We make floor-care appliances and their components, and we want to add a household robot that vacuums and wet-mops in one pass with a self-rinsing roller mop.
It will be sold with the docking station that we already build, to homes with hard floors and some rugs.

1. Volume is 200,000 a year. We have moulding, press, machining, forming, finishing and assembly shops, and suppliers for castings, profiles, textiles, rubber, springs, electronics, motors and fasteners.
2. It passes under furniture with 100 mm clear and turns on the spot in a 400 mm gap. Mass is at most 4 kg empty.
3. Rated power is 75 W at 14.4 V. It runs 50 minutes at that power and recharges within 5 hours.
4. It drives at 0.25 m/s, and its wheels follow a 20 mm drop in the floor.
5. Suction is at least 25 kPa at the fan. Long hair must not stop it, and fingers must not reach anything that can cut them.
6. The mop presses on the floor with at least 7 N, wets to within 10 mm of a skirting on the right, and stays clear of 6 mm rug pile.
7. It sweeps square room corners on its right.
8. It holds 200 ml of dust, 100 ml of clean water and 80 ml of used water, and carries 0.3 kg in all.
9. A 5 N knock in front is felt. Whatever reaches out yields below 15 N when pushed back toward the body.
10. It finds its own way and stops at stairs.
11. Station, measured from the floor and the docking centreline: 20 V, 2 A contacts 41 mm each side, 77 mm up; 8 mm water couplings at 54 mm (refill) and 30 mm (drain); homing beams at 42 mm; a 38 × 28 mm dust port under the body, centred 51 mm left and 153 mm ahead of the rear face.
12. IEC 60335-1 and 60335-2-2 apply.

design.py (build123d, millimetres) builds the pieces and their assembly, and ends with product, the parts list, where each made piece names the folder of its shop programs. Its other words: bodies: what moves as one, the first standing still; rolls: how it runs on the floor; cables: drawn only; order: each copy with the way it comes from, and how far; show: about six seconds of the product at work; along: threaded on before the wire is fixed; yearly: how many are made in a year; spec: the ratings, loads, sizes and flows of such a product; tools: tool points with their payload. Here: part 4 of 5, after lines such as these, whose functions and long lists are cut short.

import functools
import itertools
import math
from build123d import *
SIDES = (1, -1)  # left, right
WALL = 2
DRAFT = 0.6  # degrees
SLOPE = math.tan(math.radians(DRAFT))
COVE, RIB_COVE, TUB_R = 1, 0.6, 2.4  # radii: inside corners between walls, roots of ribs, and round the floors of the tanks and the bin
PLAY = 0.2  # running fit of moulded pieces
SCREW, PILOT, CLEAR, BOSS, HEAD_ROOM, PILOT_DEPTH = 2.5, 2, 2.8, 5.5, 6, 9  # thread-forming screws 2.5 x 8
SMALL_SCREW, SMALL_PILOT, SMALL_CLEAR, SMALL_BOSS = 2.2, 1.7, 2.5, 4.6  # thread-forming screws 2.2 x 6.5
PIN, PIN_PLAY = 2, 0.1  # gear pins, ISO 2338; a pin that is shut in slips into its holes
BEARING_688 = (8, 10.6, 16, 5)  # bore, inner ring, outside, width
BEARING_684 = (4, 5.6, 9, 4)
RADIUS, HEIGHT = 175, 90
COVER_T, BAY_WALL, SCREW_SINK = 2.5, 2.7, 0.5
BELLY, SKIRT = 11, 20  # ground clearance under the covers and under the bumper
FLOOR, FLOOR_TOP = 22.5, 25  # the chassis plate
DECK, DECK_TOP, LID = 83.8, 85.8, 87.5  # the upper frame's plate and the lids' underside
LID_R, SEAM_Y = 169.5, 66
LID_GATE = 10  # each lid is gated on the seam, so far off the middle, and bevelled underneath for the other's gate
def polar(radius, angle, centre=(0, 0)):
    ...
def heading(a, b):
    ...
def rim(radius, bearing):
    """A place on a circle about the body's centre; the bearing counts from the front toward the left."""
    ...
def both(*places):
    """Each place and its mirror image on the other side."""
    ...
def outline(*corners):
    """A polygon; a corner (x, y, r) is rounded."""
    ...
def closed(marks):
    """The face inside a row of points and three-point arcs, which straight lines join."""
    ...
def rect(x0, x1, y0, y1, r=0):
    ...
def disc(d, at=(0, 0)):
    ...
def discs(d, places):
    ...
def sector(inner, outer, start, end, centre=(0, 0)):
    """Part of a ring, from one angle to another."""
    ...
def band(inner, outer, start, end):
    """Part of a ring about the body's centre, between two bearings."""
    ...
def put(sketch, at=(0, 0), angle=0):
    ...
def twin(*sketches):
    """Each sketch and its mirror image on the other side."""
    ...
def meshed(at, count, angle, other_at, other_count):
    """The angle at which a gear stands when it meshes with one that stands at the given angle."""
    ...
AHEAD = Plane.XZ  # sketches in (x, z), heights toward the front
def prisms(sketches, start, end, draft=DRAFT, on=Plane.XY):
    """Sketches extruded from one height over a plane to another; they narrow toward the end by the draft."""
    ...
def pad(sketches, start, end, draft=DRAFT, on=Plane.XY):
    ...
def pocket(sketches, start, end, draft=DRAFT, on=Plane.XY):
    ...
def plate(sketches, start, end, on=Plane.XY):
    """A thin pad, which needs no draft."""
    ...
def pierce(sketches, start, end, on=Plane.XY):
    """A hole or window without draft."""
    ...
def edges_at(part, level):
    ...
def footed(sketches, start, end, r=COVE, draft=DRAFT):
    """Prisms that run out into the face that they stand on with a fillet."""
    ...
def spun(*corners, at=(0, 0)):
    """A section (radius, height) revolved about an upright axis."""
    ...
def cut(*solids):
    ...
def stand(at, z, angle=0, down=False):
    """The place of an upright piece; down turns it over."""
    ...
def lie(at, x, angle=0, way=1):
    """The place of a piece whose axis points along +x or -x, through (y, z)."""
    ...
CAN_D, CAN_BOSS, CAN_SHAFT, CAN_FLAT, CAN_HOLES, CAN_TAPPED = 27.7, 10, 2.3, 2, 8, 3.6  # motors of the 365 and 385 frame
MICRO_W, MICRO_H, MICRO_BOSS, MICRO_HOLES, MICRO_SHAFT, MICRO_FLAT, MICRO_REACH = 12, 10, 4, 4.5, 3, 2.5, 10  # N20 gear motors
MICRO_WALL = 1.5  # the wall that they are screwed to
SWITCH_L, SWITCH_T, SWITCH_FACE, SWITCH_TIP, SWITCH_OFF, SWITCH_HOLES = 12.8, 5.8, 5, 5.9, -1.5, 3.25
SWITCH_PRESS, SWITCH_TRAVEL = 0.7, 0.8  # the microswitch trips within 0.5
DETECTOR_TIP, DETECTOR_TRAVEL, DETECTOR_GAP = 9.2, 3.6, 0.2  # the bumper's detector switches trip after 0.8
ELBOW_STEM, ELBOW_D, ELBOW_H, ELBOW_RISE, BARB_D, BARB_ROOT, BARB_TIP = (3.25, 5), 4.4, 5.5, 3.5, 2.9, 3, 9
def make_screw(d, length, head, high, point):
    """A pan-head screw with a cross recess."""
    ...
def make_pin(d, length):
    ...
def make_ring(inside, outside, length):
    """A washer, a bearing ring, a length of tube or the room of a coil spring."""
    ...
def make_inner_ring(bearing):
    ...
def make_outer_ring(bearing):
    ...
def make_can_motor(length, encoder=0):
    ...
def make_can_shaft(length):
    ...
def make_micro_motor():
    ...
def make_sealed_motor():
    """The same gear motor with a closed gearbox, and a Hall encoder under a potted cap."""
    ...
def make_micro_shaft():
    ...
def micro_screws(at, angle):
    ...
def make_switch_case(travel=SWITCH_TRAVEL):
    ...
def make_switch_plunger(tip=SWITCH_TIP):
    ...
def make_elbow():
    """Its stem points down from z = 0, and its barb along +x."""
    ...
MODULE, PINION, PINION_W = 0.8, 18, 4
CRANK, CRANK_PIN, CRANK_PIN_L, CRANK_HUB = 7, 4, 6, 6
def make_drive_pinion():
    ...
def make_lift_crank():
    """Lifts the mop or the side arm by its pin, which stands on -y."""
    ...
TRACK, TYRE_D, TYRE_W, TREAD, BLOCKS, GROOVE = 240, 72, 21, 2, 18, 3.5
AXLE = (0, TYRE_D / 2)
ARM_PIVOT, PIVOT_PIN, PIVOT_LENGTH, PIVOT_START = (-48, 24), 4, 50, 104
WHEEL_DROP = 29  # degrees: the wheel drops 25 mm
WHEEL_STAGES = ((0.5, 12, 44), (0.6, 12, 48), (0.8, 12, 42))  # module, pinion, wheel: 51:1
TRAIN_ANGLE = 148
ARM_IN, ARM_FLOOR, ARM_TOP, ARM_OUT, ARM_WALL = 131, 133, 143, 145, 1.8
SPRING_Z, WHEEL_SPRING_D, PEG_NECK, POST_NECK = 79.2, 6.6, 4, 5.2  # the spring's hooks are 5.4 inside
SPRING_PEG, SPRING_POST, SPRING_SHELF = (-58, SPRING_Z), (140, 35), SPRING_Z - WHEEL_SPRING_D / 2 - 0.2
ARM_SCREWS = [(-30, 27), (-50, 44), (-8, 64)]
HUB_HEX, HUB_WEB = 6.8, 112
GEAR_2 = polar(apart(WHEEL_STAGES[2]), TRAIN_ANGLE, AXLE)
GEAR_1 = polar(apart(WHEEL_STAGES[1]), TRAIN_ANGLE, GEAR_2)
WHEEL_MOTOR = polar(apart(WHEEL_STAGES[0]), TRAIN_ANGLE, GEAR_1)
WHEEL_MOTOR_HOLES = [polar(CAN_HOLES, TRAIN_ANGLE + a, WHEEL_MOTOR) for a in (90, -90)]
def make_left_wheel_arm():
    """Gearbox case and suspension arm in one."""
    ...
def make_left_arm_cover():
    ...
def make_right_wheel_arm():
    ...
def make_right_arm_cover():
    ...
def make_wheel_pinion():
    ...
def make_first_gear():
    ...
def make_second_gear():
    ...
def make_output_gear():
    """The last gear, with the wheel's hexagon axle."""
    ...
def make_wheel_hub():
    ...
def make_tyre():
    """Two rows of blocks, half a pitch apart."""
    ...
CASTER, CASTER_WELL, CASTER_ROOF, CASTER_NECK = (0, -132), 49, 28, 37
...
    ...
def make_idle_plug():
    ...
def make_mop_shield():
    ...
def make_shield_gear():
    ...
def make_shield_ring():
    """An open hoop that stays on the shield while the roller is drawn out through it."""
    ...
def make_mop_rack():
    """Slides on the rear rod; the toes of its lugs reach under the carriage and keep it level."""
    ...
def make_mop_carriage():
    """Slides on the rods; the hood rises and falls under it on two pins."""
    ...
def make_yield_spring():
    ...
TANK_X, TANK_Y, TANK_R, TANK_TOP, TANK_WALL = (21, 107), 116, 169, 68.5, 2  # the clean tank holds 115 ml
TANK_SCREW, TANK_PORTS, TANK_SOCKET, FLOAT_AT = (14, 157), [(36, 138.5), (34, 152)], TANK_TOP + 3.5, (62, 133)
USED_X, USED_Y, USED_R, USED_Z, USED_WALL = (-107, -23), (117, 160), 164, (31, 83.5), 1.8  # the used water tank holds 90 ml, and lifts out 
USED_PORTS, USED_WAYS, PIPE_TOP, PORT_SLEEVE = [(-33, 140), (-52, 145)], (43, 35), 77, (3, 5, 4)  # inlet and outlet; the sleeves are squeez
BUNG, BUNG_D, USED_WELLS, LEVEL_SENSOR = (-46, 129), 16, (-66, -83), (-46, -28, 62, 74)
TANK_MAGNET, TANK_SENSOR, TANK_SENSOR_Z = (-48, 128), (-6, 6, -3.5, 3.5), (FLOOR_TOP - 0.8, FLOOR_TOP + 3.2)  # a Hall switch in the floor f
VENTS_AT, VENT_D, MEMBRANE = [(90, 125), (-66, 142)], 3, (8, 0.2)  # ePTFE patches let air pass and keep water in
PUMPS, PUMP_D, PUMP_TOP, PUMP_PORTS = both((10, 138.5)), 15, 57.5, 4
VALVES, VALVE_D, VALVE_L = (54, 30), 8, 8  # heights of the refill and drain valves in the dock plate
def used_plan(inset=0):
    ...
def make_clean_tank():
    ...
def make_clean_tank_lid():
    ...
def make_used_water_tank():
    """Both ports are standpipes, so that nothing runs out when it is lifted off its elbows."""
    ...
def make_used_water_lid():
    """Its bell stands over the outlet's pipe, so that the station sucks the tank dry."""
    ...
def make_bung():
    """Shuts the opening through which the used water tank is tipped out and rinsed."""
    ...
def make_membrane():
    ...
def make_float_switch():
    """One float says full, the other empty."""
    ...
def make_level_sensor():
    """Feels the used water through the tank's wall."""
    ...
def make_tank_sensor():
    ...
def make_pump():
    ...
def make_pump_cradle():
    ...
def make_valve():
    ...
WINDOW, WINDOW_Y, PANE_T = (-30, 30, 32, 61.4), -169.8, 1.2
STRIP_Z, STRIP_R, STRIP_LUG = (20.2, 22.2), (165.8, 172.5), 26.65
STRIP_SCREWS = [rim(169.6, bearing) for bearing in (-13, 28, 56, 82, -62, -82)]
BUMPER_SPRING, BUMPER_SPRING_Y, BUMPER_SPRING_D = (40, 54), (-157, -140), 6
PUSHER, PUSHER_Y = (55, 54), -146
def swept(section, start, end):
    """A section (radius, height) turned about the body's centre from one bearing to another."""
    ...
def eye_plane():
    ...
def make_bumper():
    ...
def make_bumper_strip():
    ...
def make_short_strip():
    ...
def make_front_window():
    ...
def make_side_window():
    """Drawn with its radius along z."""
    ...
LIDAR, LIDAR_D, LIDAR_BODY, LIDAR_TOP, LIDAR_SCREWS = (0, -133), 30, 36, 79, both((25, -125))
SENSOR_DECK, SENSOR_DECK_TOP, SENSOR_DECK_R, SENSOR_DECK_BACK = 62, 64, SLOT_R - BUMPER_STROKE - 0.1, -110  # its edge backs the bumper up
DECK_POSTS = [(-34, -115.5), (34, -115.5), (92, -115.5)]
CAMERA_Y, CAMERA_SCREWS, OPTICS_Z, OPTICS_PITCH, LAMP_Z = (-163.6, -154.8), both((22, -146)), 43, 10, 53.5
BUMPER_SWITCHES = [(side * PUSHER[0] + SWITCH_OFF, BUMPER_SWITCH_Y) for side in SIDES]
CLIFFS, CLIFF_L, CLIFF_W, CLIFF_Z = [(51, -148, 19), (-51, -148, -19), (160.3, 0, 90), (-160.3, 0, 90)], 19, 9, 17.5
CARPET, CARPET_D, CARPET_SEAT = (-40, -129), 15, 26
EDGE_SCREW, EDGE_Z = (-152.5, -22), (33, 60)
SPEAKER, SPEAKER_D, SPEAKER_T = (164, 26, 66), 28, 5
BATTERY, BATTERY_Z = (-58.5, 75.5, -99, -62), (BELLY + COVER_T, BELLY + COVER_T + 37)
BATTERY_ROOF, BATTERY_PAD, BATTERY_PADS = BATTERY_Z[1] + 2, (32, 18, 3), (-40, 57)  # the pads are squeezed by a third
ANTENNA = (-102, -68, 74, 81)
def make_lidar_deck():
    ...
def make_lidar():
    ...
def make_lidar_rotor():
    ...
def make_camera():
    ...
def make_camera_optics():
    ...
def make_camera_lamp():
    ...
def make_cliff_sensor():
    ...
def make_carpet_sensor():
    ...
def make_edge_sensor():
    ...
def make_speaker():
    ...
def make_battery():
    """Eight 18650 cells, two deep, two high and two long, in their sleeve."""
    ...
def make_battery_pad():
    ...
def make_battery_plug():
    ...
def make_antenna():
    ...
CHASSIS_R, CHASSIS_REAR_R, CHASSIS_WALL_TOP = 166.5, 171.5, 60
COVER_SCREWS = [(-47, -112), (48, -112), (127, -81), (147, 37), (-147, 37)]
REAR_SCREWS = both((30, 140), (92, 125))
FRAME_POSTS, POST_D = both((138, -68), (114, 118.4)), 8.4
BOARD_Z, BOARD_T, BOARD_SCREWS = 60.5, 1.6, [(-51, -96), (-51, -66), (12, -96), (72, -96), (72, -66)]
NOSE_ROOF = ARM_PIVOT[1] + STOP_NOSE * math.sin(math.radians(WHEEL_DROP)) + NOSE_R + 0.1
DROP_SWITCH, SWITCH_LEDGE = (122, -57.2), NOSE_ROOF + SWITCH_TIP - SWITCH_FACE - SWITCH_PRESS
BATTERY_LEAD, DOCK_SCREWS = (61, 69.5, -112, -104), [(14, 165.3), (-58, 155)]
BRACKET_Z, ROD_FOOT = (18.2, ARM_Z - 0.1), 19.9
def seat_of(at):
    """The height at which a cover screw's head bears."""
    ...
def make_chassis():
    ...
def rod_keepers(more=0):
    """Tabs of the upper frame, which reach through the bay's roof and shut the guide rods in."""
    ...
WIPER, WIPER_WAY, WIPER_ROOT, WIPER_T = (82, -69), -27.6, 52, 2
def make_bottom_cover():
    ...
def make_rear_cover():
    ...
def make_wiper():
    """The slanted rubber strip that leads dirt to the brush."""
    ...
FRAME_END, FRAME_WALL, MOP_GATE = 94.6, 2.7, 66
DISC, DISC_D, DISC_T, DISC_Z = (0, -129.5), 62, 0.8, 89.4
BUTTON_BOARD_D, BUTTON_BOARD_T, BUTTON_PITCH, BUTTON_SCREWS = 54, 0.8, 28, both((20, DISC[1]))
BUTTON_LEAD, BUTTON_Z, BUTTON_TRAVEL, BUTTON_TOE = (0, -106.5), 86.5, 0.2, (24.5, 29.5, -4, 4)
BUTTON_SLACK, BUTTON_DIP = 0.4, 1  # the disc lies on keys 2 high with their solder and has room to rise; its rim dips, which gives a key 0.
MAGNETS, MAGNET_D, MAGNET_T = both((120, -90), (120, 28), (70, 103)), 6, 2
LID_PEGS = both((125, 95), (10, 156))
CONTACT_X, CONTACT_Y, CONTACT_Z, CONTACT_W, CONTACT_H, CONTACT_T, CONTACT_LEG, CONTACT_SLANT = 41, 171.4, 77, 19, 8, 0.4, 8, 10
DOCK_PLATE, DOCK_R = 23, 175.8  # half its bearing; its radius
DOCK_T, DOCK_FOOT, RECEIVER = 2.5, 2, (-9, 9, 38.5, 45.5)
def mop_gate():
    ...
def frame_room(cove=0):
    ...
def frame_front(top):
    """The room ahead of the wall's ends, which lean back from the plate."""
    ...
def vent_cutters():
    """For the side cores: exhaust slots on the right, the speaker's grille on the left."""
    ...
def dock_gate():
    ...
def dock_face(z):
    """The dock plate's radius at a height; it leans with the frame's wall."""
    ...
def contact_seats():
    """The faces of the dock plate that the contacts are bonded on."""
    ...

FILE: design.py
def make_dock_plate():
    """Stands on the chassis, where its hoses and wires are joined before the upper frame goes over it."""
    low, top = SKIRT, DECK - PLAY
    legs = both(*[(CONTACT_X + way * (CONTACT_W / 2 - 0.8), CONTACT_Z) for way in SIDES])
    with BuildPart() as dock:
        add(swept([(dock_face(low) - DOCK_T, low), (dock_face(low), low + 0.1), (dock_face(top), top - 0.1), (dock_face(top) - DOCK_T, top)], 179 - DOCK_PLATE, 181 + DOCK_PLATE))
        pierce(twin(rect(rim(dock_face(top) - DOCK_T, DOCK_PLATE)[0], RADIUS, 0, RADIUS)), 0, HEIGHT)  # square ends
        plate(contact_seats(), CONTACT_Z - CONTACT_H / 2, CONTACT_Z + CONTACT_H / 2)
        for x, y in DOCK_SCREWS:
            foot = prisms(rect(x - 3.5, x + 3.5, FLOOR_TOP - 0.08, FLOOR_TOP + DOCK_FOOT + 0.08), -y - 10, 3 - y, DRAFT, AHEAD)[0]
            add(foot & prisms(disc(2 * DOCK_R - DOCK_T), low, top, 0)[0])
        pierce(discs(SMALL_CLEAR, DOCK_SCREWS), FLOOR_TOP - 1, FLOOR_TOP + 3)
        pocket([*[disc(VALVE_D + PLAY, (0, z)) for z in VALVES], grown(RECEIVER, PLAY / 2, 1.1), *[put(rect(-1.1, 1.1, -CONTACT_H / 2 - PLAY, CONTACT_H / 2 + PLAY), at) for at in legs]],
               -DOCK_R - 1, -162, on=AHEAD)
    return dock.part


def make_dock_receiver():
    """Two infrared receivers with a baffle between them, which home on the station's beams."""
    face, z = dock_face(RECEIVER[2]), sum(RECEIVER[2:]) / 2
    with BuildPart() as receiver:
        plate(rect(*RECEIVER, 1), -face, 7 - face, AHEAD)
        plate(grown(RECEIVER, 1, 2), -face, -face - 0.6, AHEAD)
        pierce(discs(5, both((4.5, z))), -face - 0.6, 2 - face, AHEAD)
    return receiver.part


def button_places():
    return [(DISC[0], DISC[1] + way * BUTTON_PITCH / 2) for way in (-1, 1)]


def button_toes(more=0):
    return twin(put(grown(BUTTON_TOE, more), DISC))


def make_upper_frame():
    corner, inner = rim(RADIUS, FRAME_END), CHASSIS_R + 2.6
    plan = closed([((inner, -10),), ((inner, 8.5),), (corner, (0, RADIUS), (-corner[0], corner[1])), ((-inner, 8.5),), ((-inner, -10),)])
    with BuildPart() as frame:
        pad(plan.fillet_2d(2 * COVE, plan.vertices().group_by(Axis.Y)[1]), SKIRT, HEIGHT)
        chamfer(edges_at(frame.part, HEIGHT).sort_by(SortBy.LENGTH)[-1], 1.2)
        cut(frame_room(COVE))
        cut(frame_front(HEIGHT + 1))
        cut(dock_gate())
        pocket(disc(2 * LID_R + 1), HEIGHT, DECK_TOP)
        plate(disc(2 * LID_R - 2.6), DECK, DECK_TOP)
        add(footed(twin(band(165, 167.4, 62, 87)), DECK, 64, RIB_COVE))  # skirts behind the bumper
        pad(rod_keepers(), DECK, RODS[0][1] - 1)
        pad(band(dock_face(DECK) - DOCK_T - 2, dock_face(DECK) - DOCK_T - 0.15, 172, 188), DECK, DECK - 4)  # backs the dock plate up
        pad([disc(2 * LID_R - 4) - disc(2 * LID_R - 7), rect(-153, 153, SEAM_Y - 1.5, SEAM_Y + 1.5)], DECK_TOP, LID)  # ribs under the lids
        plate(discs(SMALL_BOSS, [*BUTTON_SCREWS, *button_places()]), DECK_TOP, BUTTON_Z)
        plate(twin(put(rect(BUTTON_TOE[1] + 0.3, DISC_D / 2, -1.5, 1.5), DISC)), DECK_TOP, BUTTON_Z - BUTTON_TRAVEL)  # the button ring stops and rocks on these
        add(footed(discs(SMALL_BOSS, BUTTON_SCREWS), DECK, DECK - 4.6, RIB_COVE))
        pocket(discs(SMALL_PILOT + 0.08, BUTTON_SCREWS), BUTTON_Z, DECK - 4.6)
        pierce([bin_plan(-0.3) + [clip_plan(clip, -1, 3, CLIP_W / 2 + 2.4) for clip in BIN_CLIPS], used_plan(-0.3), *discs(CLEAR, FRAME_POSTS + both(SPRING_POST)), *discs(MAGNET_D + 0.05, MAGNETS), *discs(3.3, LID_PEGS), put(rect(-9, 9, -3.5, 1.5, 1), BUTTON_LEAD),
                *button_toes(PLAY / 2)], DECK, DECK_TOP)
        pierce(discs(HEAD_ROOM, FRAME_POSTS + both(SPRING_POST)), LID, DECK_TOP - SCREW_SINK)
        cut(mop_gate())
        for cutters in vent_cutters():
            cut(*cutters)
    return frame.part


def lid_panel(y0, y1, relief):
    add(spun((0, LID), (LID_R, LID), (LID_R, HEIGHT, 0.8), (0, HEIGHT)) & prisms(rect(-180, 180, y0, y1), LID, HEIGHT, 0)[0])
    pocket(rect(relief - 6, relief + 6, SEAM_Y - 1.8, SEAM_Y + 1.8), LID, LID + 1.7, 45)


def magnet_cups(places):
    plate([disc(MAGNET_D + 2.6, at) - disc(MAGNET_D + 0.05, at) for at in places], LID, DECK_TOP)


def make_front_lid():
    with BuildPart() as lid:
        lid_panel(-180, SEAM_Y - 0.15, -LID_GATE)
        magnet_cups(MAGNETS[:4])
        plate([rect(-90, x, y - 0.6, y + 0.6) for x, y in ((30, -15), (74, 13), (74, 35))], LID, BIN_TOP + WALL + 0.05)  # hold the bin down
        plate([rect(-130, 130, y - 0.6, y + 0.6) for y in (-50, -78)], LID, DECK_TOP + 0.1)
        pierce(disc(DISC_D + 0.5, DISC), LID, HEIGHT)
    return lid.part


def make_rear_lid():
    with BuildPart() as lid:
        lid_panel(SEAM_Y + 0.15, 180, LID_GATE)
        magnet_cups(MAGNETS[4:])
        pad(discs(3, LID_PEGS), LID, DECK)
        plate([rect(-110, 110, y - 0.6, y + 0.6) for y in (90, 112)], LID, DECK_TOP + 0.1)
        plate(rect(USED_X[0] + 4, USED_X[1] - 4, USED_Y[0] + 0.4, USED_Y[0] + 1.6), LID, USED_Z[1] + USED_WALL + 0.05)  # holds the used water tank down
    return lid.part


def button_reliefs():
    """Slack over the toes, so that they never hold a key down, and room under the ring where it dips."""
    over = prisms(twin(put(rect(BUTTON_TOE[0] - 1, BUTTON_BOARD_D / 2 + 0.4, -5, 5), DISC)), BUTTON_Z - BUTTON_SLACK, BUTTON_Z, 0)
    return over, prisms([sector(BUTTON_BOARD_D / 2, DISC_D / 2 + 1, a - 65, a + 65, DISC) for a in (90, 270)], BUTTON_Z, BUTTON_Z + BUTTON_DIP, 0)


def make_button_ring():
    """Carries the disc, which lies on the two keys and rocks onto either; its toes reach under the button board."""
    with BuildPart() as ring:
        pad(disc(DISC_D - 0.6, DISC) - disc(BUTTON_BOARD_D + 1.6, DISC), BUTTON_Z, DISC_Z, 1)
        plate(button_toes(), BUTTON_Z, DECK + BUTTON_TRAVEL)
        for relief in button_reliefs():
            cut(*relief)
    return ring.part


def make_button_disc():
    with BuildPart() as cap:
        Cylinder(DISC_D / 2, DISC_T, align=(Align.CENTER, Align.CENTER, Align.MIN))
    return cap.part


def make_contact():
    """A bridge whose legs reach through the rear wall; its face follows the wall, and its legs point along z."""
    half, t = CONTACT_W / 2, CONTACT_T
    rise, skin = math.tan(math.radians(CONTACT_SLANT)), t / math.cos(math.radians(CONTACT_SLANT))
    with BuildPart() as contact:
        plate(outline((-half, CONTACT_LEG), (-half, -half * rise, 3 * t), (half, half * rise, 3 * t), (half, CONTACT_LEG), (half - t, CONTACT_LEG), (half - t, (half - t) * rise + skin, 2 * t),
                      (t - half, (t - half) * rise + skin, 2 * t), (t - half, CONTACT_LEG)), -CONTACT_H / 2, CONTACT_H / 2, AHEAD)
    return contact.part


BOARD_OUTLINE = ((-56, -104), (104, -104), (104, -61), (30, -61), (30, -37), (-92, -37), (-92, -86), (-56, -86))
SOCKETS = {"BATTERY": (44, -67, 0), "BRUSH": (63, -66.5, 0), "MOP": (89, -66, 0), "REAR": (87, -76, 0), "LEFT": (98.5, -92, 90), "RIGHT": (-41, -42, 0), "FAN": (-17, -42.5, 0),
           "SIDE": (-67, -81, 180), "NOSE_L": (47, -99, 0), "NOSE_R": (-37, -99, 0), "LIDAR": (26, -99, 0), "CAMERA": (-5, -99, 0), "KEYS": (-21, -88, 0),
           "DOCK": (36.5, -98, 0), "TANKS": (-20, -99, 0)}  # x, y, angle
CONTACT_PITCH = {"VH": 3.96, "XH": 2.5, "PH": 2, "ZH": 1.5}  # JST series for 10, 3, 2 and 1 A a contact
SERIES = dict.fromkeys(SOCKETS, "PH") | {"BATTERY": "VH", "FAN": "VH", "BRUSH": "VH", "DOCK": "XH", "NOSE_L": "ZH"}  # no plug fits a socket near it that has another supply
RADIO, RADIO_JACK = (17, -50), (22.5, -43.5)  # the radio module and its U.FL socket


def motor_nets(name):
    return [f"{name}_A", f"{name}_B"]


PINS = {"BATTERY": ["PACK", "NTC", "GND"], "FAN": ["VBAT", "GND", "FAN_PWM", "FAN_TACHO"], "BRUSH": motor_nets("BRUSH"), "DOCK": ["DOCK", "GND"],
        "LEFT": ["SPK_A", "SPK_B", "CLIFF_L", "DROP_L", "HALL_L1", "HALL_L2", "+3V3", "GND", *motor_nets("LEFT")],
        "RIGHT": [*motor_nets("RIGHT"), "GND", "+3V3", "HALL_R1", "HALL_R2", "DROP_R", "CLIFF_R", "EDGE"],
        "MOP": [*motor_nets("LIFT"), *motor_nets("SHIELD"), *motor_nets("ROLLER"), "GND", "+3V3", "HALL_MOP", "HALL_LIFT", "HALL_SHIELD"],
        "REAR": ["GND", "+3V3", "HALL_SLIDE", *motor_nets("SLIDE"), "+5V", "PUMP_1", "PUMP_2", "USED_IN"],
        "TANKS": ["+3V3", "CLEAN_FULL", "CLEAN_EMPTY", "USED_FULL", "HOME_L", "HOME_R", "GND"],
        "SIDE": [*motor_nets("RAISE"), *motor_nets("SWING"), *motor_nets("SPIN"), "+3V3", "HALL_RAISE", "HALL_SWING", "GND"],
        "NOSE_L": ["+3V3", "CLIFF_FL", "BUMP_L", "GND"], "NOSE_R": ["+3V3", "+5V", "CLIFF_FR", "BUMP_R", "CARPET", "GND"],
        "LIDAR": ["+5V", "LIDAR_RX", "LIDAR_TX", "GND"], "CAMERA": ["+5V", "CAMERA_DM", "CAMERA_DP", "GND"], "KEYS": ["+3V3", "KEY_1", "KEY_2", "LAMP", "GND"]}


def make_main_board():
    with BuildPart() as board:
        plate(outline(*[(*p, 2) for p in BOARD_OUTLINE]) - discs(2.7, BOARD_SCREWS), 0, BOARD_T)
    return board.part


def make_button_board():
    with BuildPart() as board:
        plate(disc(BUTTON_BOARD_D, DISC) - discs(2.4, BUTTON_SCREWS), 0, BUTTON_BOARD_T)
    return board.part


# ---------------------------------------------------------------- places of the copies
def numbered(name, groups):
    """The names of the copies in each group of places."""
    count = itertools.count(1)
    return {key: [f"{name}-{next(count)}" for _ in places] for key, places in groups.items()}


def every(groups):
    return [place for places in groups.values() for place in places]


def copies(places, piece):
    return [place * piece for place in places]


def terminals(place, *points):
    """Where points of a placed piece lie in the robot."""
    return [tuple((place * Pos(*point)).position) for point in points]


def reaching(start, end):
    return Plane(start, z_dir=Vector(end) - Vector(start)).location


HANDS = {"left": 1, "right": -1}
SIDEWAYS = lie((0, 0), 0)

ARM = stand(SIDE_PIVOT, 0, SIDE_OUT)
BRUSH_MOTOR_SEAT = lie(BRUSH_MOTOR, CASE_IN, heading(*BRUSH_MOTOR_HOLES))
BRUSH_HUB = stand(on_arm(SIDE_HEAD), 0, TUFT_ANGLE)
ROLLER = lie(BRUSH, BRUSH_MIDDLE)
FLAP_AXIS = AHEAD.location * Pos(*FLAP_PIN, -FLAP_Y)
FLAP_COILS = FLAP_AXIS * Pos(0, 0, FLAP_PITCH * FLAP_TURNS / 2)

# angles at which the gears mesh
GEAR_2_ANGLE = meshed(AXLE, WHEEL_STAGES[2][2], 0, GEAR_2, WHEEL_STAGES[2][1])
GEAR_1_ANGLE = meshed(GEAR_2, WHEEL_STAGES[1][2], GEAR_2_ANGLE, GEAR_1, WHEEL_STAGES[1][1])
WHEEL_PINION_ANGLE = meshed(GEAR_1, WHEEL_STAGES[0][2], GEAR_1_ANGLE, WHEEL_MOTOR, WHEEL_STAGES[0][1])
BRUSH_GEAR_ANGLE = meshed(BRUSH, BRUSH_STAGES[1][2], 0, BRUSH_GEAR, BRUSH_STAGES[1][1])
BRUSH_PINION_ANGLE = meshed(BRUSH_GEAR, BRUSH_STAGES[0][2], BRUSH_GEAR_ANGLE, BRUSH_MOTOR, BRUSH_STAGES[0][1])
IDLER_ANGLE = meshed(SIDE_HEAD, SPINDLE_GEAR, TUFT_ANGLE - SIDE_OUT, idler_place(), IDLER)
SPIN_ANGLE = meshed(idler_place(), IDLER, IDLER_ANGLE, SIDE_LOBE, PINION)
CLUTCH_ANGLE = STOP_WAY + 60
SWING_ANGLE = meshed(SIDE_PIVOT, SWING_GEAR, CLUTCH_ANGLE, SWING_MOTOR, PINION)
SHIELD_ANGLE = meshed(MOP, SHIELD_GEAR, 0, SHIELD_MOTOR, PINION)
SLIDE_ANGLE = 180 / PINION - 90

MICRO_MOTORS = {"spin": ARM * stand(SIDE_LOBE, SPIN_FACE, 0, True), "swing": stand(SWING_MOTOR, SWING_FACE, SWING_WAY + 90), "side lift": lie(SIDE_CRANK, SIDE_LIFT_FACE, 90, -1),
                "slide": stand(SLIDE_MOTOR, SLIDE_FACE), "mop lift": lie(MOP_CRANK, MOP_LIFT_FACE, 0, -1), "shield": lie(SHIELD_MOTOR, SHIELD_FACE, SHIELD_WAY - 90)}
MICRO_SHAFTS = {"spin": ARM * stand(SIDE_LOBE, SPIN_FACE, SPIN_ANGLE, True), "swing": stand(SWING_MOTOR, SWING_FACE, SWING_ANGLE), "side lift": lie(SIDE_CRANK, SIDE_LIFT_FACE, 180, -1),
                "slide": stand(SLIDE_MOTOR, SLIDE_FACE, SLIDE_ANGLE), "mop lift": lie(MOP_CRANK, MOP_LIFT_FACE, 180 - CRANK_TAKE_UP, -1), "shield": lie(SHIELD_MOTOR, SHIELD_FACE, SHIELD_ANGLE)}
SETTERS = ("swing", "side lift", "slide", "mop lift", "shield")
SHIELD_GEAR_X = MOP_PLATES[1] - PLAY - PINION_W
PINION_SEATS = {"spin": SPIN_FACE - GEAR_Z - PINION_W, "swing": SWING_GEAR_Z - SWING_FACE, "slide": CARRIAGE_TOP - PINION_W - SLIDE_FACE, "shield": SHIELD_GEAR_X - SHIELD_FACE}

SCREWS = {**{f"{hand} arm": [lie(at, side * ARM_OUT, 0, side) for at in ARM_SCREWS] for hand, side in HANDS.items()},
          **{f"{hand} wheel": [lie(AXLE, side * HUB_WEB, 0, -side)] for hand, side in HANDS.items()},
          "gearcase": [lie(at, CASE_OUT) for at in CASE_SCREWS], "caster": [stand(CASTER, CASTER_NECK + PLAY + WASHER[2])],
          "side frame": [stand(at, FLOOR_TOP + WALL) for at in SIDE_FRAME_SCREWS], "tank": [stand(TANK_SCREW, TANK_TOP + TANK_WALL)],
          "lidar": [stand(at, SENSOR_DECK_TOP + WALL) for at in LIDAR_SCREWS], "camera": [stand(at, SENSOR_DECK_TOP) for at in CAMERA_SCREWS],
          "deck": [stand(at, SENSOR_DECK_TOP) for at in DECK_POSTS], "edge": [stand(EDGE_SCREW, EDGE_Z[1] + WALL)], "board": [stand(at, BOARD_Z + BOARD_T) for at in BOARD_SCREWS],
          "frame": [stand(at, DECK_TOP - SCREW_SINK) for at in FRAME_POSTS + both(SPRING_POST)], "covers": [stand(at, seat_of(at), 0, True) for at in COVER_SCREWS + REAR_SCREWS]}
SMALL_SCREWS = {"side arm": [ARM * stand(at, ARM_Z, 0, True) for at in SIDE_ARM_SCREWS], "side brush": [BRUSH_HUB * stand((0, 0), SPINDLE_END - SMALL_WASHER[2], 0, True)],
                "scraper": [stand(at, HOOD_FLANGE - SCRAPER_T, 0, True) for at in SCRAPER_SCREWS], "sleeve": [stand(END_SCREW, END_TAB + 1.7)],
                "dock": [stand(at, FLOOR_TOP + DOCK_FOOT) for at in DOCK_SCREWS],
                "strips": [stand(at, STRIP_Z[0], 0, True) for at in STRIP_SCREWS]}
MICRO_SCREWS = {key: [place * stand(at, MICRO_WALL) for at in micro_screws((0, 0), 0)] for key, place in MICRO_MOTORS.items()}
CAN_SCREWS = {**{hand: [lie(at, side * ARM_FLOOR, 0, side) for at in WHEEL_MOTOR_HOLES] for hand, side in HANDS.items()}, "brush": [lie(at, CASE_FLOOR) for at in BRUSH_MOTOR_HOLES]}
MOP_SCREWS = [lie(polar(MOP_HOLES, a, MOP), MOP_MOTOR_FACE - 2.5, 0, -1) for a in (0, 180)]
GEAR_PINS = {**{hand: [lie(at, side * ARM_IN, 0, side) for at in (GEAR_1, GEAR_2)] for hand, side in HANDS.items()}, "brush": [lie(BRUSH_GEAR, CASE_FLOOR)]}
BEARINGS = [*[lie(AXLE, side * (ARM_IN - BEARING_688[3]), 0, side) for side in SIDES], lie(BRUSH, CASE_IN)]
MOP_BEARING = lie(MOP, MOP_ENDS[0] - 1, 0, -1)
SWITCHES = [Pos(x, y - SWITCH_T / 2, NOSE_ROOF + SWITCH_TIP - SWITCH_PRESS) * Rot(-90, 0, 0) for x, y in both(DROP_SWITCH)]
DETECTORS = [stand(at, PUSHER[1] - SWITCH_T / 2, 180) for at in BUMPER_SWITCHES]
VALVE_SEATS = [Plane((0, dock_face(z - 5.5), z), x_dir=way, z_dir=(0, 1, 0)).location for z, way in zip(VALVES, ((0, 0, 1), (-1, 0, 0)))]
ELBOWS = {"clean out": stand(TANK_PORTS[0], TANK_SOCKET, 180), "clean in": stand(TANK_PORTS[1], TANK_SOCKET, 160.7), "gutter": stand(DRAIN, DRAIN_Z[2], 172),
          **{key: stand(at, FLOOR_TOP + ELBOW_H, way, True) for key, at, way in zip(("used in", "used out"), USED_PORTS, USED_WAYS)},
          **{key: seat * stand((0, 0), -VALVE_L, 0, True) for key, seat in zip(("refill", "drain"), VALVE_SEATS)}}
LEVEL_SEAT = Pos(0, MOP_BAY[1] + BAY_WALL - (LEVEL_SENSOR[2] - FLOOR_TOP) * SLOPE + 0.02, LEVEL_SENSOR[2]) * Rot(DRAFT, 0, 0)
ANTENNA_SEAT = Pos(0, SENSOR_DECK_BACK - 0.08 - (ANTENNA[2] - SENSOR_DECK_TOP) * SLOPE, ANTENNA[2]) * Rot(DRAFT, 0, 0)
WHEEL_SPRINGS = [((side * (ARM_FLOOR + 5), SPRING_PEG[0] + PEG_NECK / 2 - 0.05, SPRING_Z), (side * SPRING_POST[0], SPRING_POST[1] - POST_NECK / 2 + 0.05, SPRING_Z)) for side in SIDES]
WHEEL_WIRE, MOP_WIRE, BUMPER_WIRE = 0.6, 0.6, 0.4
MOP_SPRING_Z = (HOOD_TOP + 0.1, CARRIAGE_Z)
MAGNET_SEATS = {"frame": [stand(at, LID - 2 * MAGNET_T) for at in MAGNETS], "lids": [stand(at, LID - MAGNET_T) for at in MAGNETS],
                "bin": [AHEAD.location * stand(BIN_MAGNET, -BIN_MAGNET_Y)], "tank": [stand(TANK_MAGNET, USED_Z[0])]}
CONTACTS = [Plane((side * CONTACT_X, CONTACT_Y, CONTACT_Z), x_dir=(side, 0, 0), z_dir=(0, -1, 0)).location for side in SIDES]


def make_wheel_spring():
    return make_ring(WHEEL_SPRING_D - 2 * WHEEL_WIRE, WHEEL_SPRING_D, math.dist(*WHEEL_SPRINGS[0]))


def make_mop_spring():
    return make_ring(MOP_SPRING_D - 2 * MOP_WIRE, MOP_SPRING_D, MOP_SPRING_Z[1] - MOP_SPRING_Z[0])


def make_bumper_spring():
    return make_ring(BUMPER_SPRING_D - 2 * BUMPER_WIRE, BUMPER_SPRING_D, BUMPER_SPRING_Y[1] - BUMPER_SPRING_Y[0] - 0.1)


def make_magnet():
    with BuildPart() as magnet:
        plate(disc(MAGNET_D), 0, MAGNET_T)
    return magnet.part

if __name__ == "__main__":
    assembly = Compound(children=[
        Location() * make_chassis(),  # Chassis
        Location() * make_bottom_cover(),  # Bottom cover
        Location() * make_rear_cover(),  # Rear cover
        stand(WIPER, 0, WIPER_WAY) * AHEAD.location * Pos(0, 0, -WIPER_T / 2) * make_wiper(),  # Wiper
        Location() * make_upper_frame(),  # Upper frame
        Location() * make_front_lid(),  # Front lid
        Location() * make_rear_lid(),  # Rear lid
        Location() * make_button_ring(),  # Button ring
        stand(DISC, DISC_Z) * make_button_disc(),  # Button disc
        *copies(every(MAGNET_SEATS), make_magnet()),  # Magnet
        Location() * make_dock_plate(),  # Dock plate
        *copies(CONTACTS, make_contact()),  # Charging contact
        Location() * make_dock_receiver(),  # Dock receiver
        Location() * make_bumper(),  # Bumper
        Location() * make_bumper_strip(),  # Bumper strip
        Location() * make_short_strip(),  # Short strip
        AHEAD.location * Pos(0, 0, -WINDOW_Y) * make_front_window(),  # Front window
        eye_plane().location * make_side_window(),  # Side window
        *copies([reaching((x, BUMPER_SPRING_Y[0], z), (x, 0, z)) for x, z in both(BUMPER_SPRING)], make_bumper_spring()),  # Bumper spring
        *copies(SWITCHES, make_switch_case()),  # Switch
        *copies(SWITCHES, make_switch_plunger()),  # Switch plunger
        *copies(DETECTORS, make_switch_case(DETECTOR_TRAVEL)),  # Bumper switch
        *copies(DETECTORS, make_switch_plunger(DETECTOR_TIP)),  # Bumper switch plunger
        Location() * make_lidar_deck(),  # Lidar deck
        Location() * make_lidar(),  # Lidar
        stand(LIDAR, 0) * make_lidar_rotor(),  # Lidar rotor
        Location() * make_camera(),  # Camera
        Location() * make_camera_optics(),  # Camera optics
        Location() * make_camera_lamp(),  # Camera lamp
        *copies([stand(at, 0, at[2]) for at in CLIFFS], make_cliff_sensor()),  # Cliff sensor
        stand(CARPET, 0) * make_carpet_sensor(),  # Carpet sensor
        Location() * make_edge_sensor(),  # Edge sensor
        lie(SPEAKER[1:], SPEAKER[0]) * make_speaker(),  # Speaker
        Location() * make_battery(),  # Battery
        *copies([stand((x, sum(BATTERY[2:]) / 2), BATTERY_ROOF, 0, True) for x in BATTERY_PADS], make_battery_pad()),  # Battery pad
        Location() * make_battery_plug(),  # Battery plug
        ANTENNA_SEAT * make_antenna(),  # Antenna
        Pos(0, 0, BOARD_Z) * make_main_board(),  # Main board
        Pos(0, 0, BUTTON_Z) * make_button_board(),  # Button board
        SIDEWAYS * make_left_wheel_arm(),  # Left wheel arm
        SIDEWAYS * make_right_wheel_arm(),  # Right wheel arm
        SIDEWAYS * make_left_arm_cover(),  # Left arm cover
        SIDEWAYS * make_right_arm_cover(),  # Right arm cover
        *copies([lie(WHEEL_MOTOR, side * ARM_IN, TRAIN_ANGLE + 90, side) for side in SIDES], make_can_motor(31, 4)),  # Wheel motor
        *copies([lie(WHEEL_MOTOR, side * ARM_IN, WHEEL_PINION_ANGLE, side) for side in SIDES], make_can_shaft(8)),  # Wheel motor shaft
        *copies([lie(WHEEL_MOTOR, side * (ARM_FLOOR + 0.5), WHEEL_PINION_ANGLE, side) for side in SIDES], make_wheel_pinion()),  # Wheel pinion
        *copies([lie(GEAR_1, side * ARM_FLOOR, GEAR_1_ANGLE, side) for side in SIDES], make_first_gear()),  # First gear
        *copies([lie(GEAR_2, side * ARM_FLOOR, GEAR_2_ANGLE, side) for side in SIDES], make_second_gear()),  # Second gear
        *copies([lie(AXLE, side * ARM_FLOOR, 0, side) for side in SIDES], make_output_gear()),  # Output gear
        *copies([lie(AXLE, side * TRACK / 2, 0, side) for side in SIDES], make_wheel_hub()),  # Wheel hub
        *copies([lie(AXLE, side * TRACK / 2, 0, side) for side in SIDES], make_tyre()),  # Tyre
        *copies(every(GEAR_PINS), make_pin(PIN, ARM_OUT - ARM_IN)),  # Gear pin
        *copies([lie(ARM_PIVOT, side * PIVOT_START, 0, side) for side in SIDES], make_pin(PIVOT_PIN, PIVOT_LENGTH)),  # Pivot pin
        *copies([reaching(*ends) for ends in WHEEL_SPRINGS], make_wheel_spring()),  # Wheel spring
        *copies(BEARINGS, make_inner_ring(BEARING_688)),  # Inner ring
        *copies(BEARINGS, make_outer_ring(BEARING_688)),  # Outer ring
        stand(CASTER, 0) * make_caster_fork(),  # Caster fork
        lie(CASTER_AXLE, 0) * make_caster_wheel(),  # Caster wheel
        lie(CASTER_AXLE, -CASTER_PIN[1] / 2) * make_pin(*CASTER_PIN),  # Caster pin
        stand(CASTER, CASTER_NECK + PLAY) * make_ring(*WASHER),  # Caster washer
        lie(REAR_ROLLER, 0) * make_rear_roller(),  # Rear roller
        lie(REAR_ROLLER, -8) * make_pin(PIN, 16),  # Roller pin
        Location() * make_brush_housing(),  # Brush housing
        SIDEWAYS * make_brush_gearcase(),  # Brush gearcase
        SIDEWAYS * make_gearcase_cover(),  # Gearcase cover
        BRUSH_MOTOR_SEAT * make_can_motor(38),  # Brush motor
        lie(BRUSH_MOTOR, CASE_IN, BRUSH_PINION_ANGLE) * make_can_shaft(14),  # Brush motor shaft
        lie(BRUSH_MOTOR, CASE_IN + 10, BRUSH_PINION_ANGLE) * make_brush_pinion(),  # Brush pinion
        lie(BRUSH_GEAR, CASE_IN + BEARING_688[3] + 1, BRUSH_GEAR_ANGLE) * make_brush_gear(),  # Brush gear
        lie(BRUSH, CASE_IN) * make_brush_drive_gear(),  # Brush drive gear
        ROLLER * make_brush_core(),  # Brush core
        ROLLER * make_brush_vanes(),  # Brush vanes
        ROLLER * make_cutter_slide(),  # Cutter slide
        ROLLER * Pos(SLIDER_T / 2 + BLADE_T + 0.02, 0, 0) * Rot(0, -90, 0) * make_hair_blade(),  # Hair blade
        ROLLER * Pos(SLIDER_T / 2 + BLADE_T + 0.05, 0, 0) * Rot(0, 90, 0) * make_hair_comb(),  # Hair comb
        ROLLER * Pos(0, 0, CUTTER_SPRING[0]) * make_cutter_spring(),  # Cutter spring
        lie(BRUSH, BRUSH_ENDS[1], 0, -1) * make_brush_socket(),  # Brush socket
        lie(BRUSH, BRUSH_ENDS[0]) * make_brush_plug(),  # Brush plug
        lie(BRUSH, IDLE_X - BEARING_684[3]) * make_pin(BEARING_684[0], 14),  # Brush pin
        lie(BRUSH, IDLE_X, 0, -1) * make_inner_ring(BEARING_684),  # Idle inner ring
        lie(BRUSH, IDLE_X, 0, -1) * make_outer_ring(BEARING_684),  # Idle outer ring
        lie(BRUSH, IDLE_X, 0, -1) * make_idle_block(),  # Idle block
        Location() * make_brush_guard(),  # Brush guard
        Location() * make_brush_lip(),  # Brush lip
        Location() * make_bellows(),  # Bellows
        Location() * make_dust_bin(),  # Dust bin
        Location() * make_bin_lid(),  # Bin lid
        Pos(0, 0, BIN_TOP - BIN_SEAL) * make_bin_seal(),  # Bin seal
        Location() * make_emptying_flap(),  # Emptying flap
        Pos(0, 0, FLAP_TOP) * make_flap_seal(),  # Flap seal
        FLAP_AXIS * Pos(0, 0, -FLAP_PIN_L / 2) * make_pin(PIN, FLAP_PIN_L),  # Flap pin
        FLAP_COILS * make_flap_spring(),  # Flap spring
        Location() * make_filter(),  # Filter
        stand(FAN, 0) * make_fan(),  # Fan
        stand(FAN, 0) * make_impeller(),  # Impeller
        stand(FAN, FAN_LIP) * make_fan_grille(),  # Fan grille
        stand(FAN, 0) * make_fan_mount(),  # Fan mount
        stand(FAN, FAN_TOP) * make_fan_gasket(),  # Fan gasket
        *copies([lie((FAN[1], FLOOR_TOP + MUFFLER[0] / 2), x, 90) for x in MUFFLER_X], make_muffler()),  # Muffler
        ARM * make_side_arm(),  # Side arm
        ARM * make_side_arm_floor(),  # Side arm floor
        ARM * stand(SIDE_HEAD, ARM_CROWN - 0.5) * make_arm_cap(),  # Arm cap
        ARM * stand(SIDE_HEAD, HEAD_Z + 1.5, BUFFER_ANGLE) * make_arm_buffer(),  # Arm buffer
        ARM * stand(idler_place(), GEAR_Z, IDLER_ANGLE) * make_idler(),  # Idler
        ARM * stand(idler_place(), ARM_Z + 1) * make_pin(PIN, 10),  # Idler pin
        BRUSH_HUB * make_spindle(),  # Spindle
        BRUSH_HUB * make_side_brush(),  # Side brush
        BRUSH_HUB * stand((0, 0), SPINDLE_END, 0, True) * make_ring(*SMALL_WASHER),  # Brush washer
        *copies([BRUSH_HUB * Rot(0, 0, 120 * k) for k in range(3)], make_tuft()),  # Tuft
        ARM * make_swing_hub(),  # Swing hub
        stand(SIDE_PIVOT, SWING_GEAR_Z + CLUTCH_SEAT, CLUTCH_ANGLE) * make_swing_gear(),  # Swing gear
        stand(SIDE_PIVOT, ROD_FOOT) * make_pin(SIDE_ROD, 40),  # Swing rod
        stand(SIDE_PIVOT, COLLAR_Z) * make_lift_collar(),  # Lift collar
        Location() * make_side_frame(),  # Side frame
        *copies([MICRO_MOTORS["spin"]], make_micro_motor()),  # Spin motor
        *copies([MICRO_SHAFTS["spin"]], make_micro_shaft()),  # Spin motor shaft
        *copies([MICRO_MOTORS[key] for key in SETTERS], make_sealed_motor()),  # Gear motor
        *copies([MICRO_SHAFTS[key] for key in SETTERS], make_micro_shaft()),  # Gear motor shaft
        *copies([MICRO_SHAFTS[key] * Pos(0, 0, seat) for key, seat in PINION_SEATS.items()], make_drive_pinion()),  # Drive pinion
        *copies([MICRO_SHAFTS[key] * Pos(0, 0, MICRO_REACH - CRANK_HUB) for key in ("side lift", "mop lift")], make_lift_crank()),  # Lift crank
        Location() * make_mop_carriage(),  # Mop carriage
        Location() * make_mop_rack(),  # Mop rack
        lie(RODS[1], YIELD_SPRING[0]) * make_yield_spring(),  # Yield spring
        *copies([lie(at, ROD_ENDS[0]) for at in RODS], make_pin(ROD_D, ROD_ENDS[1] - ROD_ENDS[0])),  # Guide rod
        Location() * make_mop_hood(),  # Mop hood
        *copies([stand(at, GUIDE_Z) for at in GUIDES], make_pin(GUIDE_PIN, GUIDE_L)),  # Guide pin
        *copies([stand(at, MOP_SPRING_Z[0]) for at in MOP_SPRINGS], make_mop_spring()),  # Mop spring
        Location() * make_spray_bar(),  # Spray bar

        Location() * make_spray_lid(),  # Spray lid
        Location() * make_gutter(),  # Gutter
        Pos(0, 0, STRAINER_Z) * make_strainer(),  # Strainer
        Pos(0, 0, HOOD_FLANGE - SCRAPER_T) * make_scraper(),  # Scraper
        SIDEWAYS * make_motor_sleeve(),  # Motor sleeve
        lie(MOP, MOP_PLATES[1] + WALL) * make_motor_cap(),  # Motor cap
        SIDEWAYS * make_end_cap(),  # End cap
        MOP_BEARING * make_inner_ring(BEARING_688),  # Mop inner ring
        MOP_BEARING * make_outer_ring(BEARING_688),  # Mop outer ring
        lie(MOP, MOP_MOTOR_FACE, 0, -1) * make_mop_motor(),  # Mop motor
        lie(MOP, MOP_MOTOR_FACE, 0, -1) * make_mop_shaft(),  # Mop motor shaft
        lie(MOP, MOP_MOTOR_FACE - 2, 0, -1) * make_ring(*MOP_SEAL),  # Shaft seal
        *copies(MOP_SCREWS, make_ring(*SMALL_WASHER)),  # Sealing washer
        *copies([place * Pos(0, 0, SMALL_WASHER[2]) for place in MOP_SCREWS], make_screw(3, 6, 5.6, 2.4, 0.4)),  # Mop motor screw
        lie(MOP, MOP_ENDS[0]) * make_roller_tube(),  # Roller tube
        lie(MOP, MOP_ENDS[0]) * make_roller_pile(),  # Roller pile
        lie(MOP, MOP_MOTOR_FACE - 8, 0, -1) * make_drive_plug(),  # Drive plug
        lie(MOP, MOP_ENDS[0]) * make_idle_plug(),  # Idle plug
        lie(MOP, 0) * make_mop_shield(),  # Mop shield
        lie(MOP, SHIELD_GEAR_X) * make_shield_gear(),  # Shield gear
        lie(MOP, MOP_PLATES[0] + 0.1) * make_shield_ring(),  # Shield ring
        Location() * make_clean_tank(),  # Clean tank
        Location() * make_clean_tank_lid(),  # Clean tank lid
        Location() * make_used_water_tank(),  # Used water tank
        Location() * make_used_water_lid(),  # Used water lid
        stand(FLOAT_AT, TANK_TOP + TANK_WALL) * make_float_switch(),  # Float switch
        stand(BUNG, USED_Z[1] + USED_WALL) * make_bung(),  # Bung
        *copies([stand(at, z) for at, z in zip(VENTS_AT, (TANK_TOP + TANK_WALL, USED_Z[1] + USED_WALL))], make_membrane()),  # Vent membrane
        LEVEL_SEAT * make_level_sensor(),  # Level sensor
        stand(TANK_MAGNET, 0) * make_tank_sensor(),  # Tank sensor
        *copies(ELBOWS.values(), make_elbow()),  # Hose elbow
        *copies([stand(at, FLOOR_TOP + ELBOW_H) for at in USED_PORTS], make_ring(*PORT_SLEEVE)),  # Port sleeve
        *copies([stand(at, 0) for at in PUMPS], make_pump()),  # Pump
        *copies([stand(at, 0) for at in PUMPS], make_pump_cradle()),  # Pump cradle
        *copies(VALVE_SEATS, make_valve()),  # Dock valve
        *copies(every(SCREWS), make_screw(SCREW, 8, 4.8, 2.07, 2)),  # Screw
        *copies(every(SMALL_SCREWS), make_screw(SMALL_SCREW, 6.5, 4.2, 1.83, 1.76)),  # Small screw
        *copies([stand(at, BUTTON_Z + BUTTON_BOARD_T) for at in BUTTON_SCREWS], make_screw(SMALL_SCREW, 6, 4.2, 0.9, 1.76)),  # Wafer screw
        *copies(every(MICRO_SCREWS), make_screw(1.6, 3, 3.2, 1.3, 0.25)),  # Gear motor screw
        *copies(every(CAN_SCREWS), make_screw(2.5, 5, 5, 2.1, 0.35)),  # Motor screw
    ])

# ---------------------------------------------------------------- the product
WHITE, BLACK, GREY, NATURAL = "#f4f4f4 plastic", "#18191b plastic", "#55585c plastic", "#e9e5d8 plastic"
MADE = {
    ("PC-ABS V0", BLACK): ["Chassis", "Bottom cover"],
    ("PA6-GF30", BLACK): ["Mop carriage", "Mop rack", "Mop hood", "Motor sleeve", "End cap", "Side frame", "Drive pinion", "Lift crank"],
    ("foam", "#3b3b3d foam"): ["Muffler", "Fan gasket", "Bin seal", "Flap seal", "Battery pad"],
    ("ABS", WHITE): ["Upper frame", "Front lid", "Rear lid", "Bumper", "Bumper strip", "Short strip", "Side arm", "Side arm floor", "Lift collar", "Button ring"],
    ("ABS", BLACK): ["Rear cover", "Lidar deck", "Wheel hub", "Brush housing", "Brush gearcase", "Gearcase cover",
                     "Brush guard", "Brush core", "Brush socket", "Brush plug", "Spray bar", "Spray lid", "Gutter", "Mop shield", "Emptying flap", "Dock plate", "Fan grille"],
    ("ABS", GREY): ["Roller tube", "Drive plug", "Idle plug", "Clean tank", "Clean tank lid", "Used water tank", "Used water lid", "Bin lid"],
    ("acetal (POM)", NATURAL): ["Wheel pinion", "First gear", "Second gear", "Output gear", "Brush pinion", "Brush gear", "Brush drive gear", "Idler", "Spindle", "Swing hub", "Swing gear"],
    ("acetal (POM)", BLACK): ["Shield gear", "Shield ring", "Idle block"],
    ("PA6", BLACK): ["Left wheel arm", "Right wheel arm", "Left arm cover", "Right arm cover", "Caster fork", "Caster wheel", "Rear roller", "Cutter slide"],
    ("PC", "clear"): ["Front window", "Dust bin"],
    ("PC", "#0b0b0d plastic"): ["Side window"],
    ("TPE", "#2c2d2f rubber"): ["Tyre", "Bellows", "Bung", "Fan mount", "Pump cradle", "Motor cap"],
    ("TPU", "#2c2d2f rubber"): ["Side brush"],
    ("TPE", "#77797c rubber"): ["Brush vanes"],
    ("TPU", "#e6e6e6 rubber"): ["Arm buffer"],
    ("rubber EPDM", "#1c1c1d rubber"): ["Wiper"],
    ("rubber EPDM", "#9a9c9f rubber"): ["Brush lip"],
    ("felt", "#8b8d90 felt"): ["Roller pile"],  # polyester microfibre
    ("aluminium 5052-H32", "aluminium"): ["Button disc", "Arm cap"],
    ("stainless steel 304", "stainless steel"): ["Scraper", "Strainer", "Guide rod", "Wheel spring", "Mop spring", "Bumper spring", "Yield spring", "Cutter spring", "Flap spring"],
    ("stainless steel 420", "stainless steel"): ["Hair blade", "Hair comb"],
    ("phosphor bronze", "nickel"): ["Charging contact"],
    ("FR4", "green"): ["Main board", "Button board"],
}


def tapped(d, pitch, places, deep):
    return [{"male": False, "d": d, "pitch": pitch, "from": [*at], "to": [*at[:2], at[2] - deep]} for at in places]


def unit(bought, fixed, moving=None):
    """A bought unit: (name, grams, finish, threads) of its fixed part, and of its moving one."""
    return {name: {"bought": bought, "grams": grams, "finish": finish, **({"threads": rest[0]} if rest else {})} for name, grams, finish, *rest in filter(None, (fixed, moving))}


CAN_THREADS, MICRO_THREADS = tapped(2.5, 0.45, both((CAN_HOLES, 0, 0)), CAN_TAPPED), tapped(1.6, 0.35, both((MICRO_HOLES, 0, 0)), 1.5)
PIECES = {
    **{name: {"folder": name.lower().replace(" ", "_"), "material": material, "finish": finish} for (material, finish), names in MADE.items() for name in names},
    **{name: {"bought": bought} for name, bought in {
        "Screw": "TAPPING 2.5x8", "Small screw": "TAPPING 2.2x6.5", "Gear motor screw": "ISO7045 M1.6x3", "Motor screw": "ISO7045 M2.5x5", "Mop motor screw": "ISO7045 M3x6",
        "Gear pin": "ISO2338 2x14", "Idler pin": "ISO2338 2x10", "Swing rod": "ISO2338 3x40", "Pivot pin": "ISO2338 4x50", "Brush washer": "ISO7089 M3", "Sealing washer": "NYLON M3",
        "Inner ring": "BEARING 688", "Outer ring": "BEARING 688", "Idle inner ring": "BEARING 684", "Idle outer ring": "BEARING 684",
        "Magnet": "MAGNET 6x2", "Caster washer": "large or penny washer ISO7093 M3, 9 x 0.8, zinc steel"}.items()},
    **{name: {"bought": f"knurled pin {size}, stainless steel", "material": "stainless steel 303", "finish": "stainless steel"}
       for name, size in {"Roller pin": "2 x 16", "Flap pin": "2 x 26", "Caster pin": "3 x 30", "Brush pin": "4 x 14", "Guide pin": "4 x 26"}.items()},
    **unit("brushed DC motor 365, 14.4 V 6 W 4100 rpm, with Hall encoder", ("Wheel motor", 66, "zinc steel", CAN_THREADS), ("Wheel motor shaft", 0.35, "steel")),
    **unit("brushed DC motor 385, 14.4 V 12 W 9500 rpm", ("Brush motor", 75, "zinc steel", CAN_THREADS), ("Brush motor shaft", 0.55, "steel")),
    **unit("planetary gear motor 28 mm, 14.4 V 9 W 200 rpm, with Hall signal", ("Mop motor", 185, "zinc steel", tapped(3, 0.5, both((MOP_HOLES, 0, 0)), 6)), ("Mop motor shaft", 5.6, "steel")),
    **unit("micro metal gear motor N20, 12 V, 200 rpm, 0.04 N m", ("Spin motor", 8.5, "zinc steel", MICRO_THREADS), ("Spin motor shaft", 1.5, "steel")),
    **unit("micro metal gear motor N20, splash-proof, 12 V, 30 rpm, 0.15 N m, with Hall encoder", ("Gear motor", 11, "zinc steel", MICRO_THREADS), ("Gear motor shaft", 1.5, "steel")),
    **unit("brushless suction motor 14.4 V 55 W 30 kPa 100000 rpm, with impeller and driver", ("Fan", 125, BLACK), ("Impeller", 12, "aluminium")),
    **unit("spinning lidar 5 V 1.5 W, 6 turns a second, with brushless motor", ("Lidar", 40, BLACK), ("Lidar rotor", 14, BLACK)),
    **unit("pin-plunger microswitch 13 x 6, 1 A", ("Switch", 0.5, BLACK), ("Switch plunger", 0.05, "red plastic")),
    **unit("detector switch 13 x 6, 0.1 A, trips at 0.8 mm of 3.6 mm", ("Bumper switch", 0.5, BLACK), ("Bumper switch plunger", 0.05, "red plastic")),
    **unit("stainless ball bearing S688-2RS, 8 x 16 x 5, with rubber seals", ("Mop outer ring", 2.4, "stainless steel"), ("Mop inner ring", 1.2, "stainless steel")),
    **unit("camera module 5 V 1 W with line laser and lamp", ("Camera", 26, BLACK), ("Camera optics", 2, "#3a3f48 plastic")),
    **unit("camera module 5 V 1 W with line laser and lamp", ("Camera lamp", 0.5, "#e8dcb8 plastic")),
    **unit("infrared cliff sensor 3.3 V 20 mA", ("Cliff sensor", 3, "#0b0b0d plastic")),
    **unit("ultrasonic carpet sensor 300 kHz 5 V", ("Carpet sensor", 5, BLACK)),
    **unit("infrared edge sensor 3.3 V 30 mA", ("Edge sensor", 7, BLACK)),
    **unit("loudspeaker 28 mm 8 ohm 1 W", ("Speaker", 7, BLACK)),
    **unit("lithium-ion pack 4S2P 18650, 14.4 V 5200 mAh, with protection board, fuse, thermistor and lead", ("Battery", 410, "#2a62b8 plastic")),
    **unit("keyed wire-to-wire connector, 3 poles, 15 A", ("Battery plug", 3, NATURAL)),
    **unit("self-adhesive 2.4 GHz film antenna with U.FL lead", ("Antenna", 0.5, BLACK)),
    **unit("twin infrared homing receiver 38 kHz 3.3 V", ("Dock receiver", 1.5, "#0b0b0d plastic")),
    **unit("capacitive level sensor 3.3 V, potted", ("Level sensor", 0.6, BLACK)),
    **unit("omnipolar Hall switch 3.3 V, potted, 12 x 7 x 4", ("Tank sensor", 0.6, BLACK)),
    **unit("self-adhesive ePTFE vent patch 8 mm", ("Vent membrane", 0.01, WHITE)),
    **unit("pleated filter cartridge E11 with mesh and foam edge seal", ("Filter", 18, WHITE)),
    **unit("diaphragm pump 5 V 1.5 W 80 ml/min", ("Pump", 26, BLACK)),
    **unit("two-level reed float switch, nylon", ("Float switch", 4, NATURAL)),
    **unit("self-closing coupling valve 8 mm with silicone seat, opened by the station's probe", ("Dock valve", 1.5, GREY)),
    "Wafer screw": {"bought": "thread-forming screw 2.2 x 6 with wafer head 4.2 x 0.9", "material": "cold-heading steel C10C", "finish": "zinc steel",
                    "threads": [{"male": True, "d": SMALL_SCREW, "pitch": -0.8, "from": [0, 0, 0], "to": [0, 0, -6]}]},
    "Hose elbow": {"bought": "barbed nylon stem elbow for 2.5 mm hose", "material": "PA6", "finish": NATURAL, "grams": 0.15},
    "Port sleeve": {"bought": "silicone tube 3 x 5, 4 long", "material": "silicone", "finish": "#d9d9d9 rubber", "grams": 0.06},
    "Shaft seal": {"bought": "rotary shaft seal 6 x 10 x 3, nbr", "material": "rubber NBR", "finish": "black rubber", "grams": 0.3},
    "Tuft": {"bought": "tuft of nylon bristles 0.15 mm", "material": "PA6", "finish": "#8a8886 plastic", "grams": 0.4, "flexible": True},
}

SCREW_AT, SMALL_AT, MICRO_AT = numbered("Screw", SCREWS), numbered("Small screw", SMALL_SCREWS), numbered("Gear motor screw", MICRO_SCREWS)
CAN_AT, PIN_AT, MAGNET_AT = numbered("Motor screw", CAN_SCREWS), numbered("Gear pin", GEAR_PINS), numbered("Magnet", MAGNET_SEATS)
MOTOR = {"spin": "Spin motor-1", **{key: f"Gear motor-{k + 1}" for k, key in enumerate(SETTERS)}}
SHAFT = {key: name.replace("motor", "motor shaft") for key, name in MOTOR.items()}
PINION_AT = {key: f"Drive pinion-{k + 1}" for k, key in enumerate(PINION_SEATS)}
ELBOW_AT = {key: f"Hose elbow-{k + 1}" for k, key in enumerate(ELBOWS)}
UP, DOWN, LEFT, RIGHT, FRONT, BACK = [0, 0, 1], [0, 0, -1], [1, 0, 0], [-1, 0, 0], [0, -1, 0], [0, 1, 0]


def ones(*names):
    return [f"{name}-1" for name in names]


def several(name, count):
    return [f"{name}-{k + 1}" for k in range(count)]


def hinge(name, on, moves, at, axis, **more):
    return {"name": name, "type": "hinge", "on": on, "moves": moves, "at": list(at), "axis": axis, **more}


def slide(name, on, moves, at, axis, travel, **more):
    return {"name": name, "type": "slide", "on": on, "moves": moves, "at": list(at), "axis": axis, "range": [0, travel], **more}


def geared(follows, drive, ratio, follower, driver):
    return {"follows": follows, "drive": drive, "ratio": ratio, "between": [follower, driver]}


def fit(pieces, way, travel, **more):
    return {"put": [pieces] if isinstance(pieces, str) else pieces, "from": way, "travel": travel, **more}


def group(name, first, *steps):
    return {"group": name, "steps": [{"put": [first]}, *steps]}


def wheel_module(hand):
    side, k, name = HANDS[hand], 1 + (hand == "right"), hand.capitalize()
    arm, cover, out, back = f"{name} wheel arm-1", f"{name} arm cover-1", [side, 0, 0], [-side, 0, 0]
    motor, shaft, pinion, first, second, output, hub, tyre, inner, outer, pivot, spring, plunger = (f"{piece}-{k}" for piece in (
        "Wheel motor", "Wheel motor shaft", "Wheel pinion", "First gear", "Second gear", "Output gear", "Wheel hub", "Tyre", "Inner ring", "Outer ring", "Pivot pin", "Wheel spring", "Switch plunger"))
    body, wheel, drop, x = f"{hand} arm", f"{hand} wheel", f"{hand} suspension", side * ARM_FLOOR
    ratios = [-count / small for _, small, count in WHEEL_STAGES]
    return {
        "bodies": {body: [arm, cover, motor, outer, *PIN_AT[hand], *CAN_AT[hand], *SCREW_AT[body]], wheel: [output, hub, tyre, inner, *SCREW_AT[wheel]],
                   f"{hand} second gear": [second], f"{hand} first gear": [first], f"{hand} rotor": [shaft, pinion], f"{hand} drop plunger": [plunger]},
        "joins": [[outer, arm, "press"], [inner, output, "press"], [tyre, hub, "press"], [pinion, shaft, "press"], [f"Switch-{k}", "Chassis-1", "glue"]],
        "joints": [hinge(drop, "frame", body, (x, *ARM_PIVOT), RIGHT, range=[0, WHEEL_DROP], lifted=True, holds_by="load"), hinge(wheel, body, wheel, (side * TRACK / 2, *AXLE), LEFT),
                   *[hinge(f"{hand} {part}", body, f"{hand} {part}", (x, *at), LEFT) for part, at in (("second gear", GEAR_2), ("first gear", GEAR_1), ("rotor", WHEEL_MOTOR))],
                   slide(f"{hand} drop switch", "frame", f"{hand} drop plunger", (side * DROP_SWITCH[0] + SWITCH_OFF, DROP_SWITCH[1], NOSE_ROOF), UP, SWITCH_TRAVEL)],
        "stops": [{"joint": drop, "at": at, "between": [arm, "Chassis-1"]} for at in (0, WHEEL_DROP)],
        "couples": [geared(f"{hand} second gear", wheel, ratios[2], second, output), geared(f"{hand} first gear", f"{hand} second gear", ratios[1], first, second),
                    geared(f"{hand} rotor", f"{hand} first gear", ratios[0], pinion, first)],
        "followers": [{"joint": f"{hand} drop switch", "between": [plunger, arm], "toward": -1}],
        "springs": [{"copy": spring, "from": [body, list(WHEEL_SPRINGS[k - 1][0])], "to": ["frame", list(WHEEL_SPRINGS[k - 1][1])]}],
        "drives": [{"joint": wheel, "by": [motor, shaft], "rated": 0.3, "peak": 1, "speed": 480}],
        "order": [group(f"{hand} module", arm, fit([outer, inner], back, 10), fit(PIN_AT[hand], out, 20), fit([motor, shaft], back, 15), fit(CAN_AT[hand], out, 20), fit(pinion, out, 15),
                        fit(first, out, 20), fit(output, out, 35), fit(second, out, 20), fit(cover, out, 10), fit(SCREW_AT[body], out, 12),
                        group(f"{hand} tyre", hub, fit(tyre, out, 25)), fit(f"@{hand} tyre", back, 25), fit(SCREW_AT[wheel], back, 12)),
                  fit(f"@{hand} module", DOWN, 90, turn={"at": [x, *ARM_PIVOT], "axis": RIGHT, "angle": WHEEL_DROP - 4.5}), fit(pivot, out, 60), fit(spring, UP, 20)]}
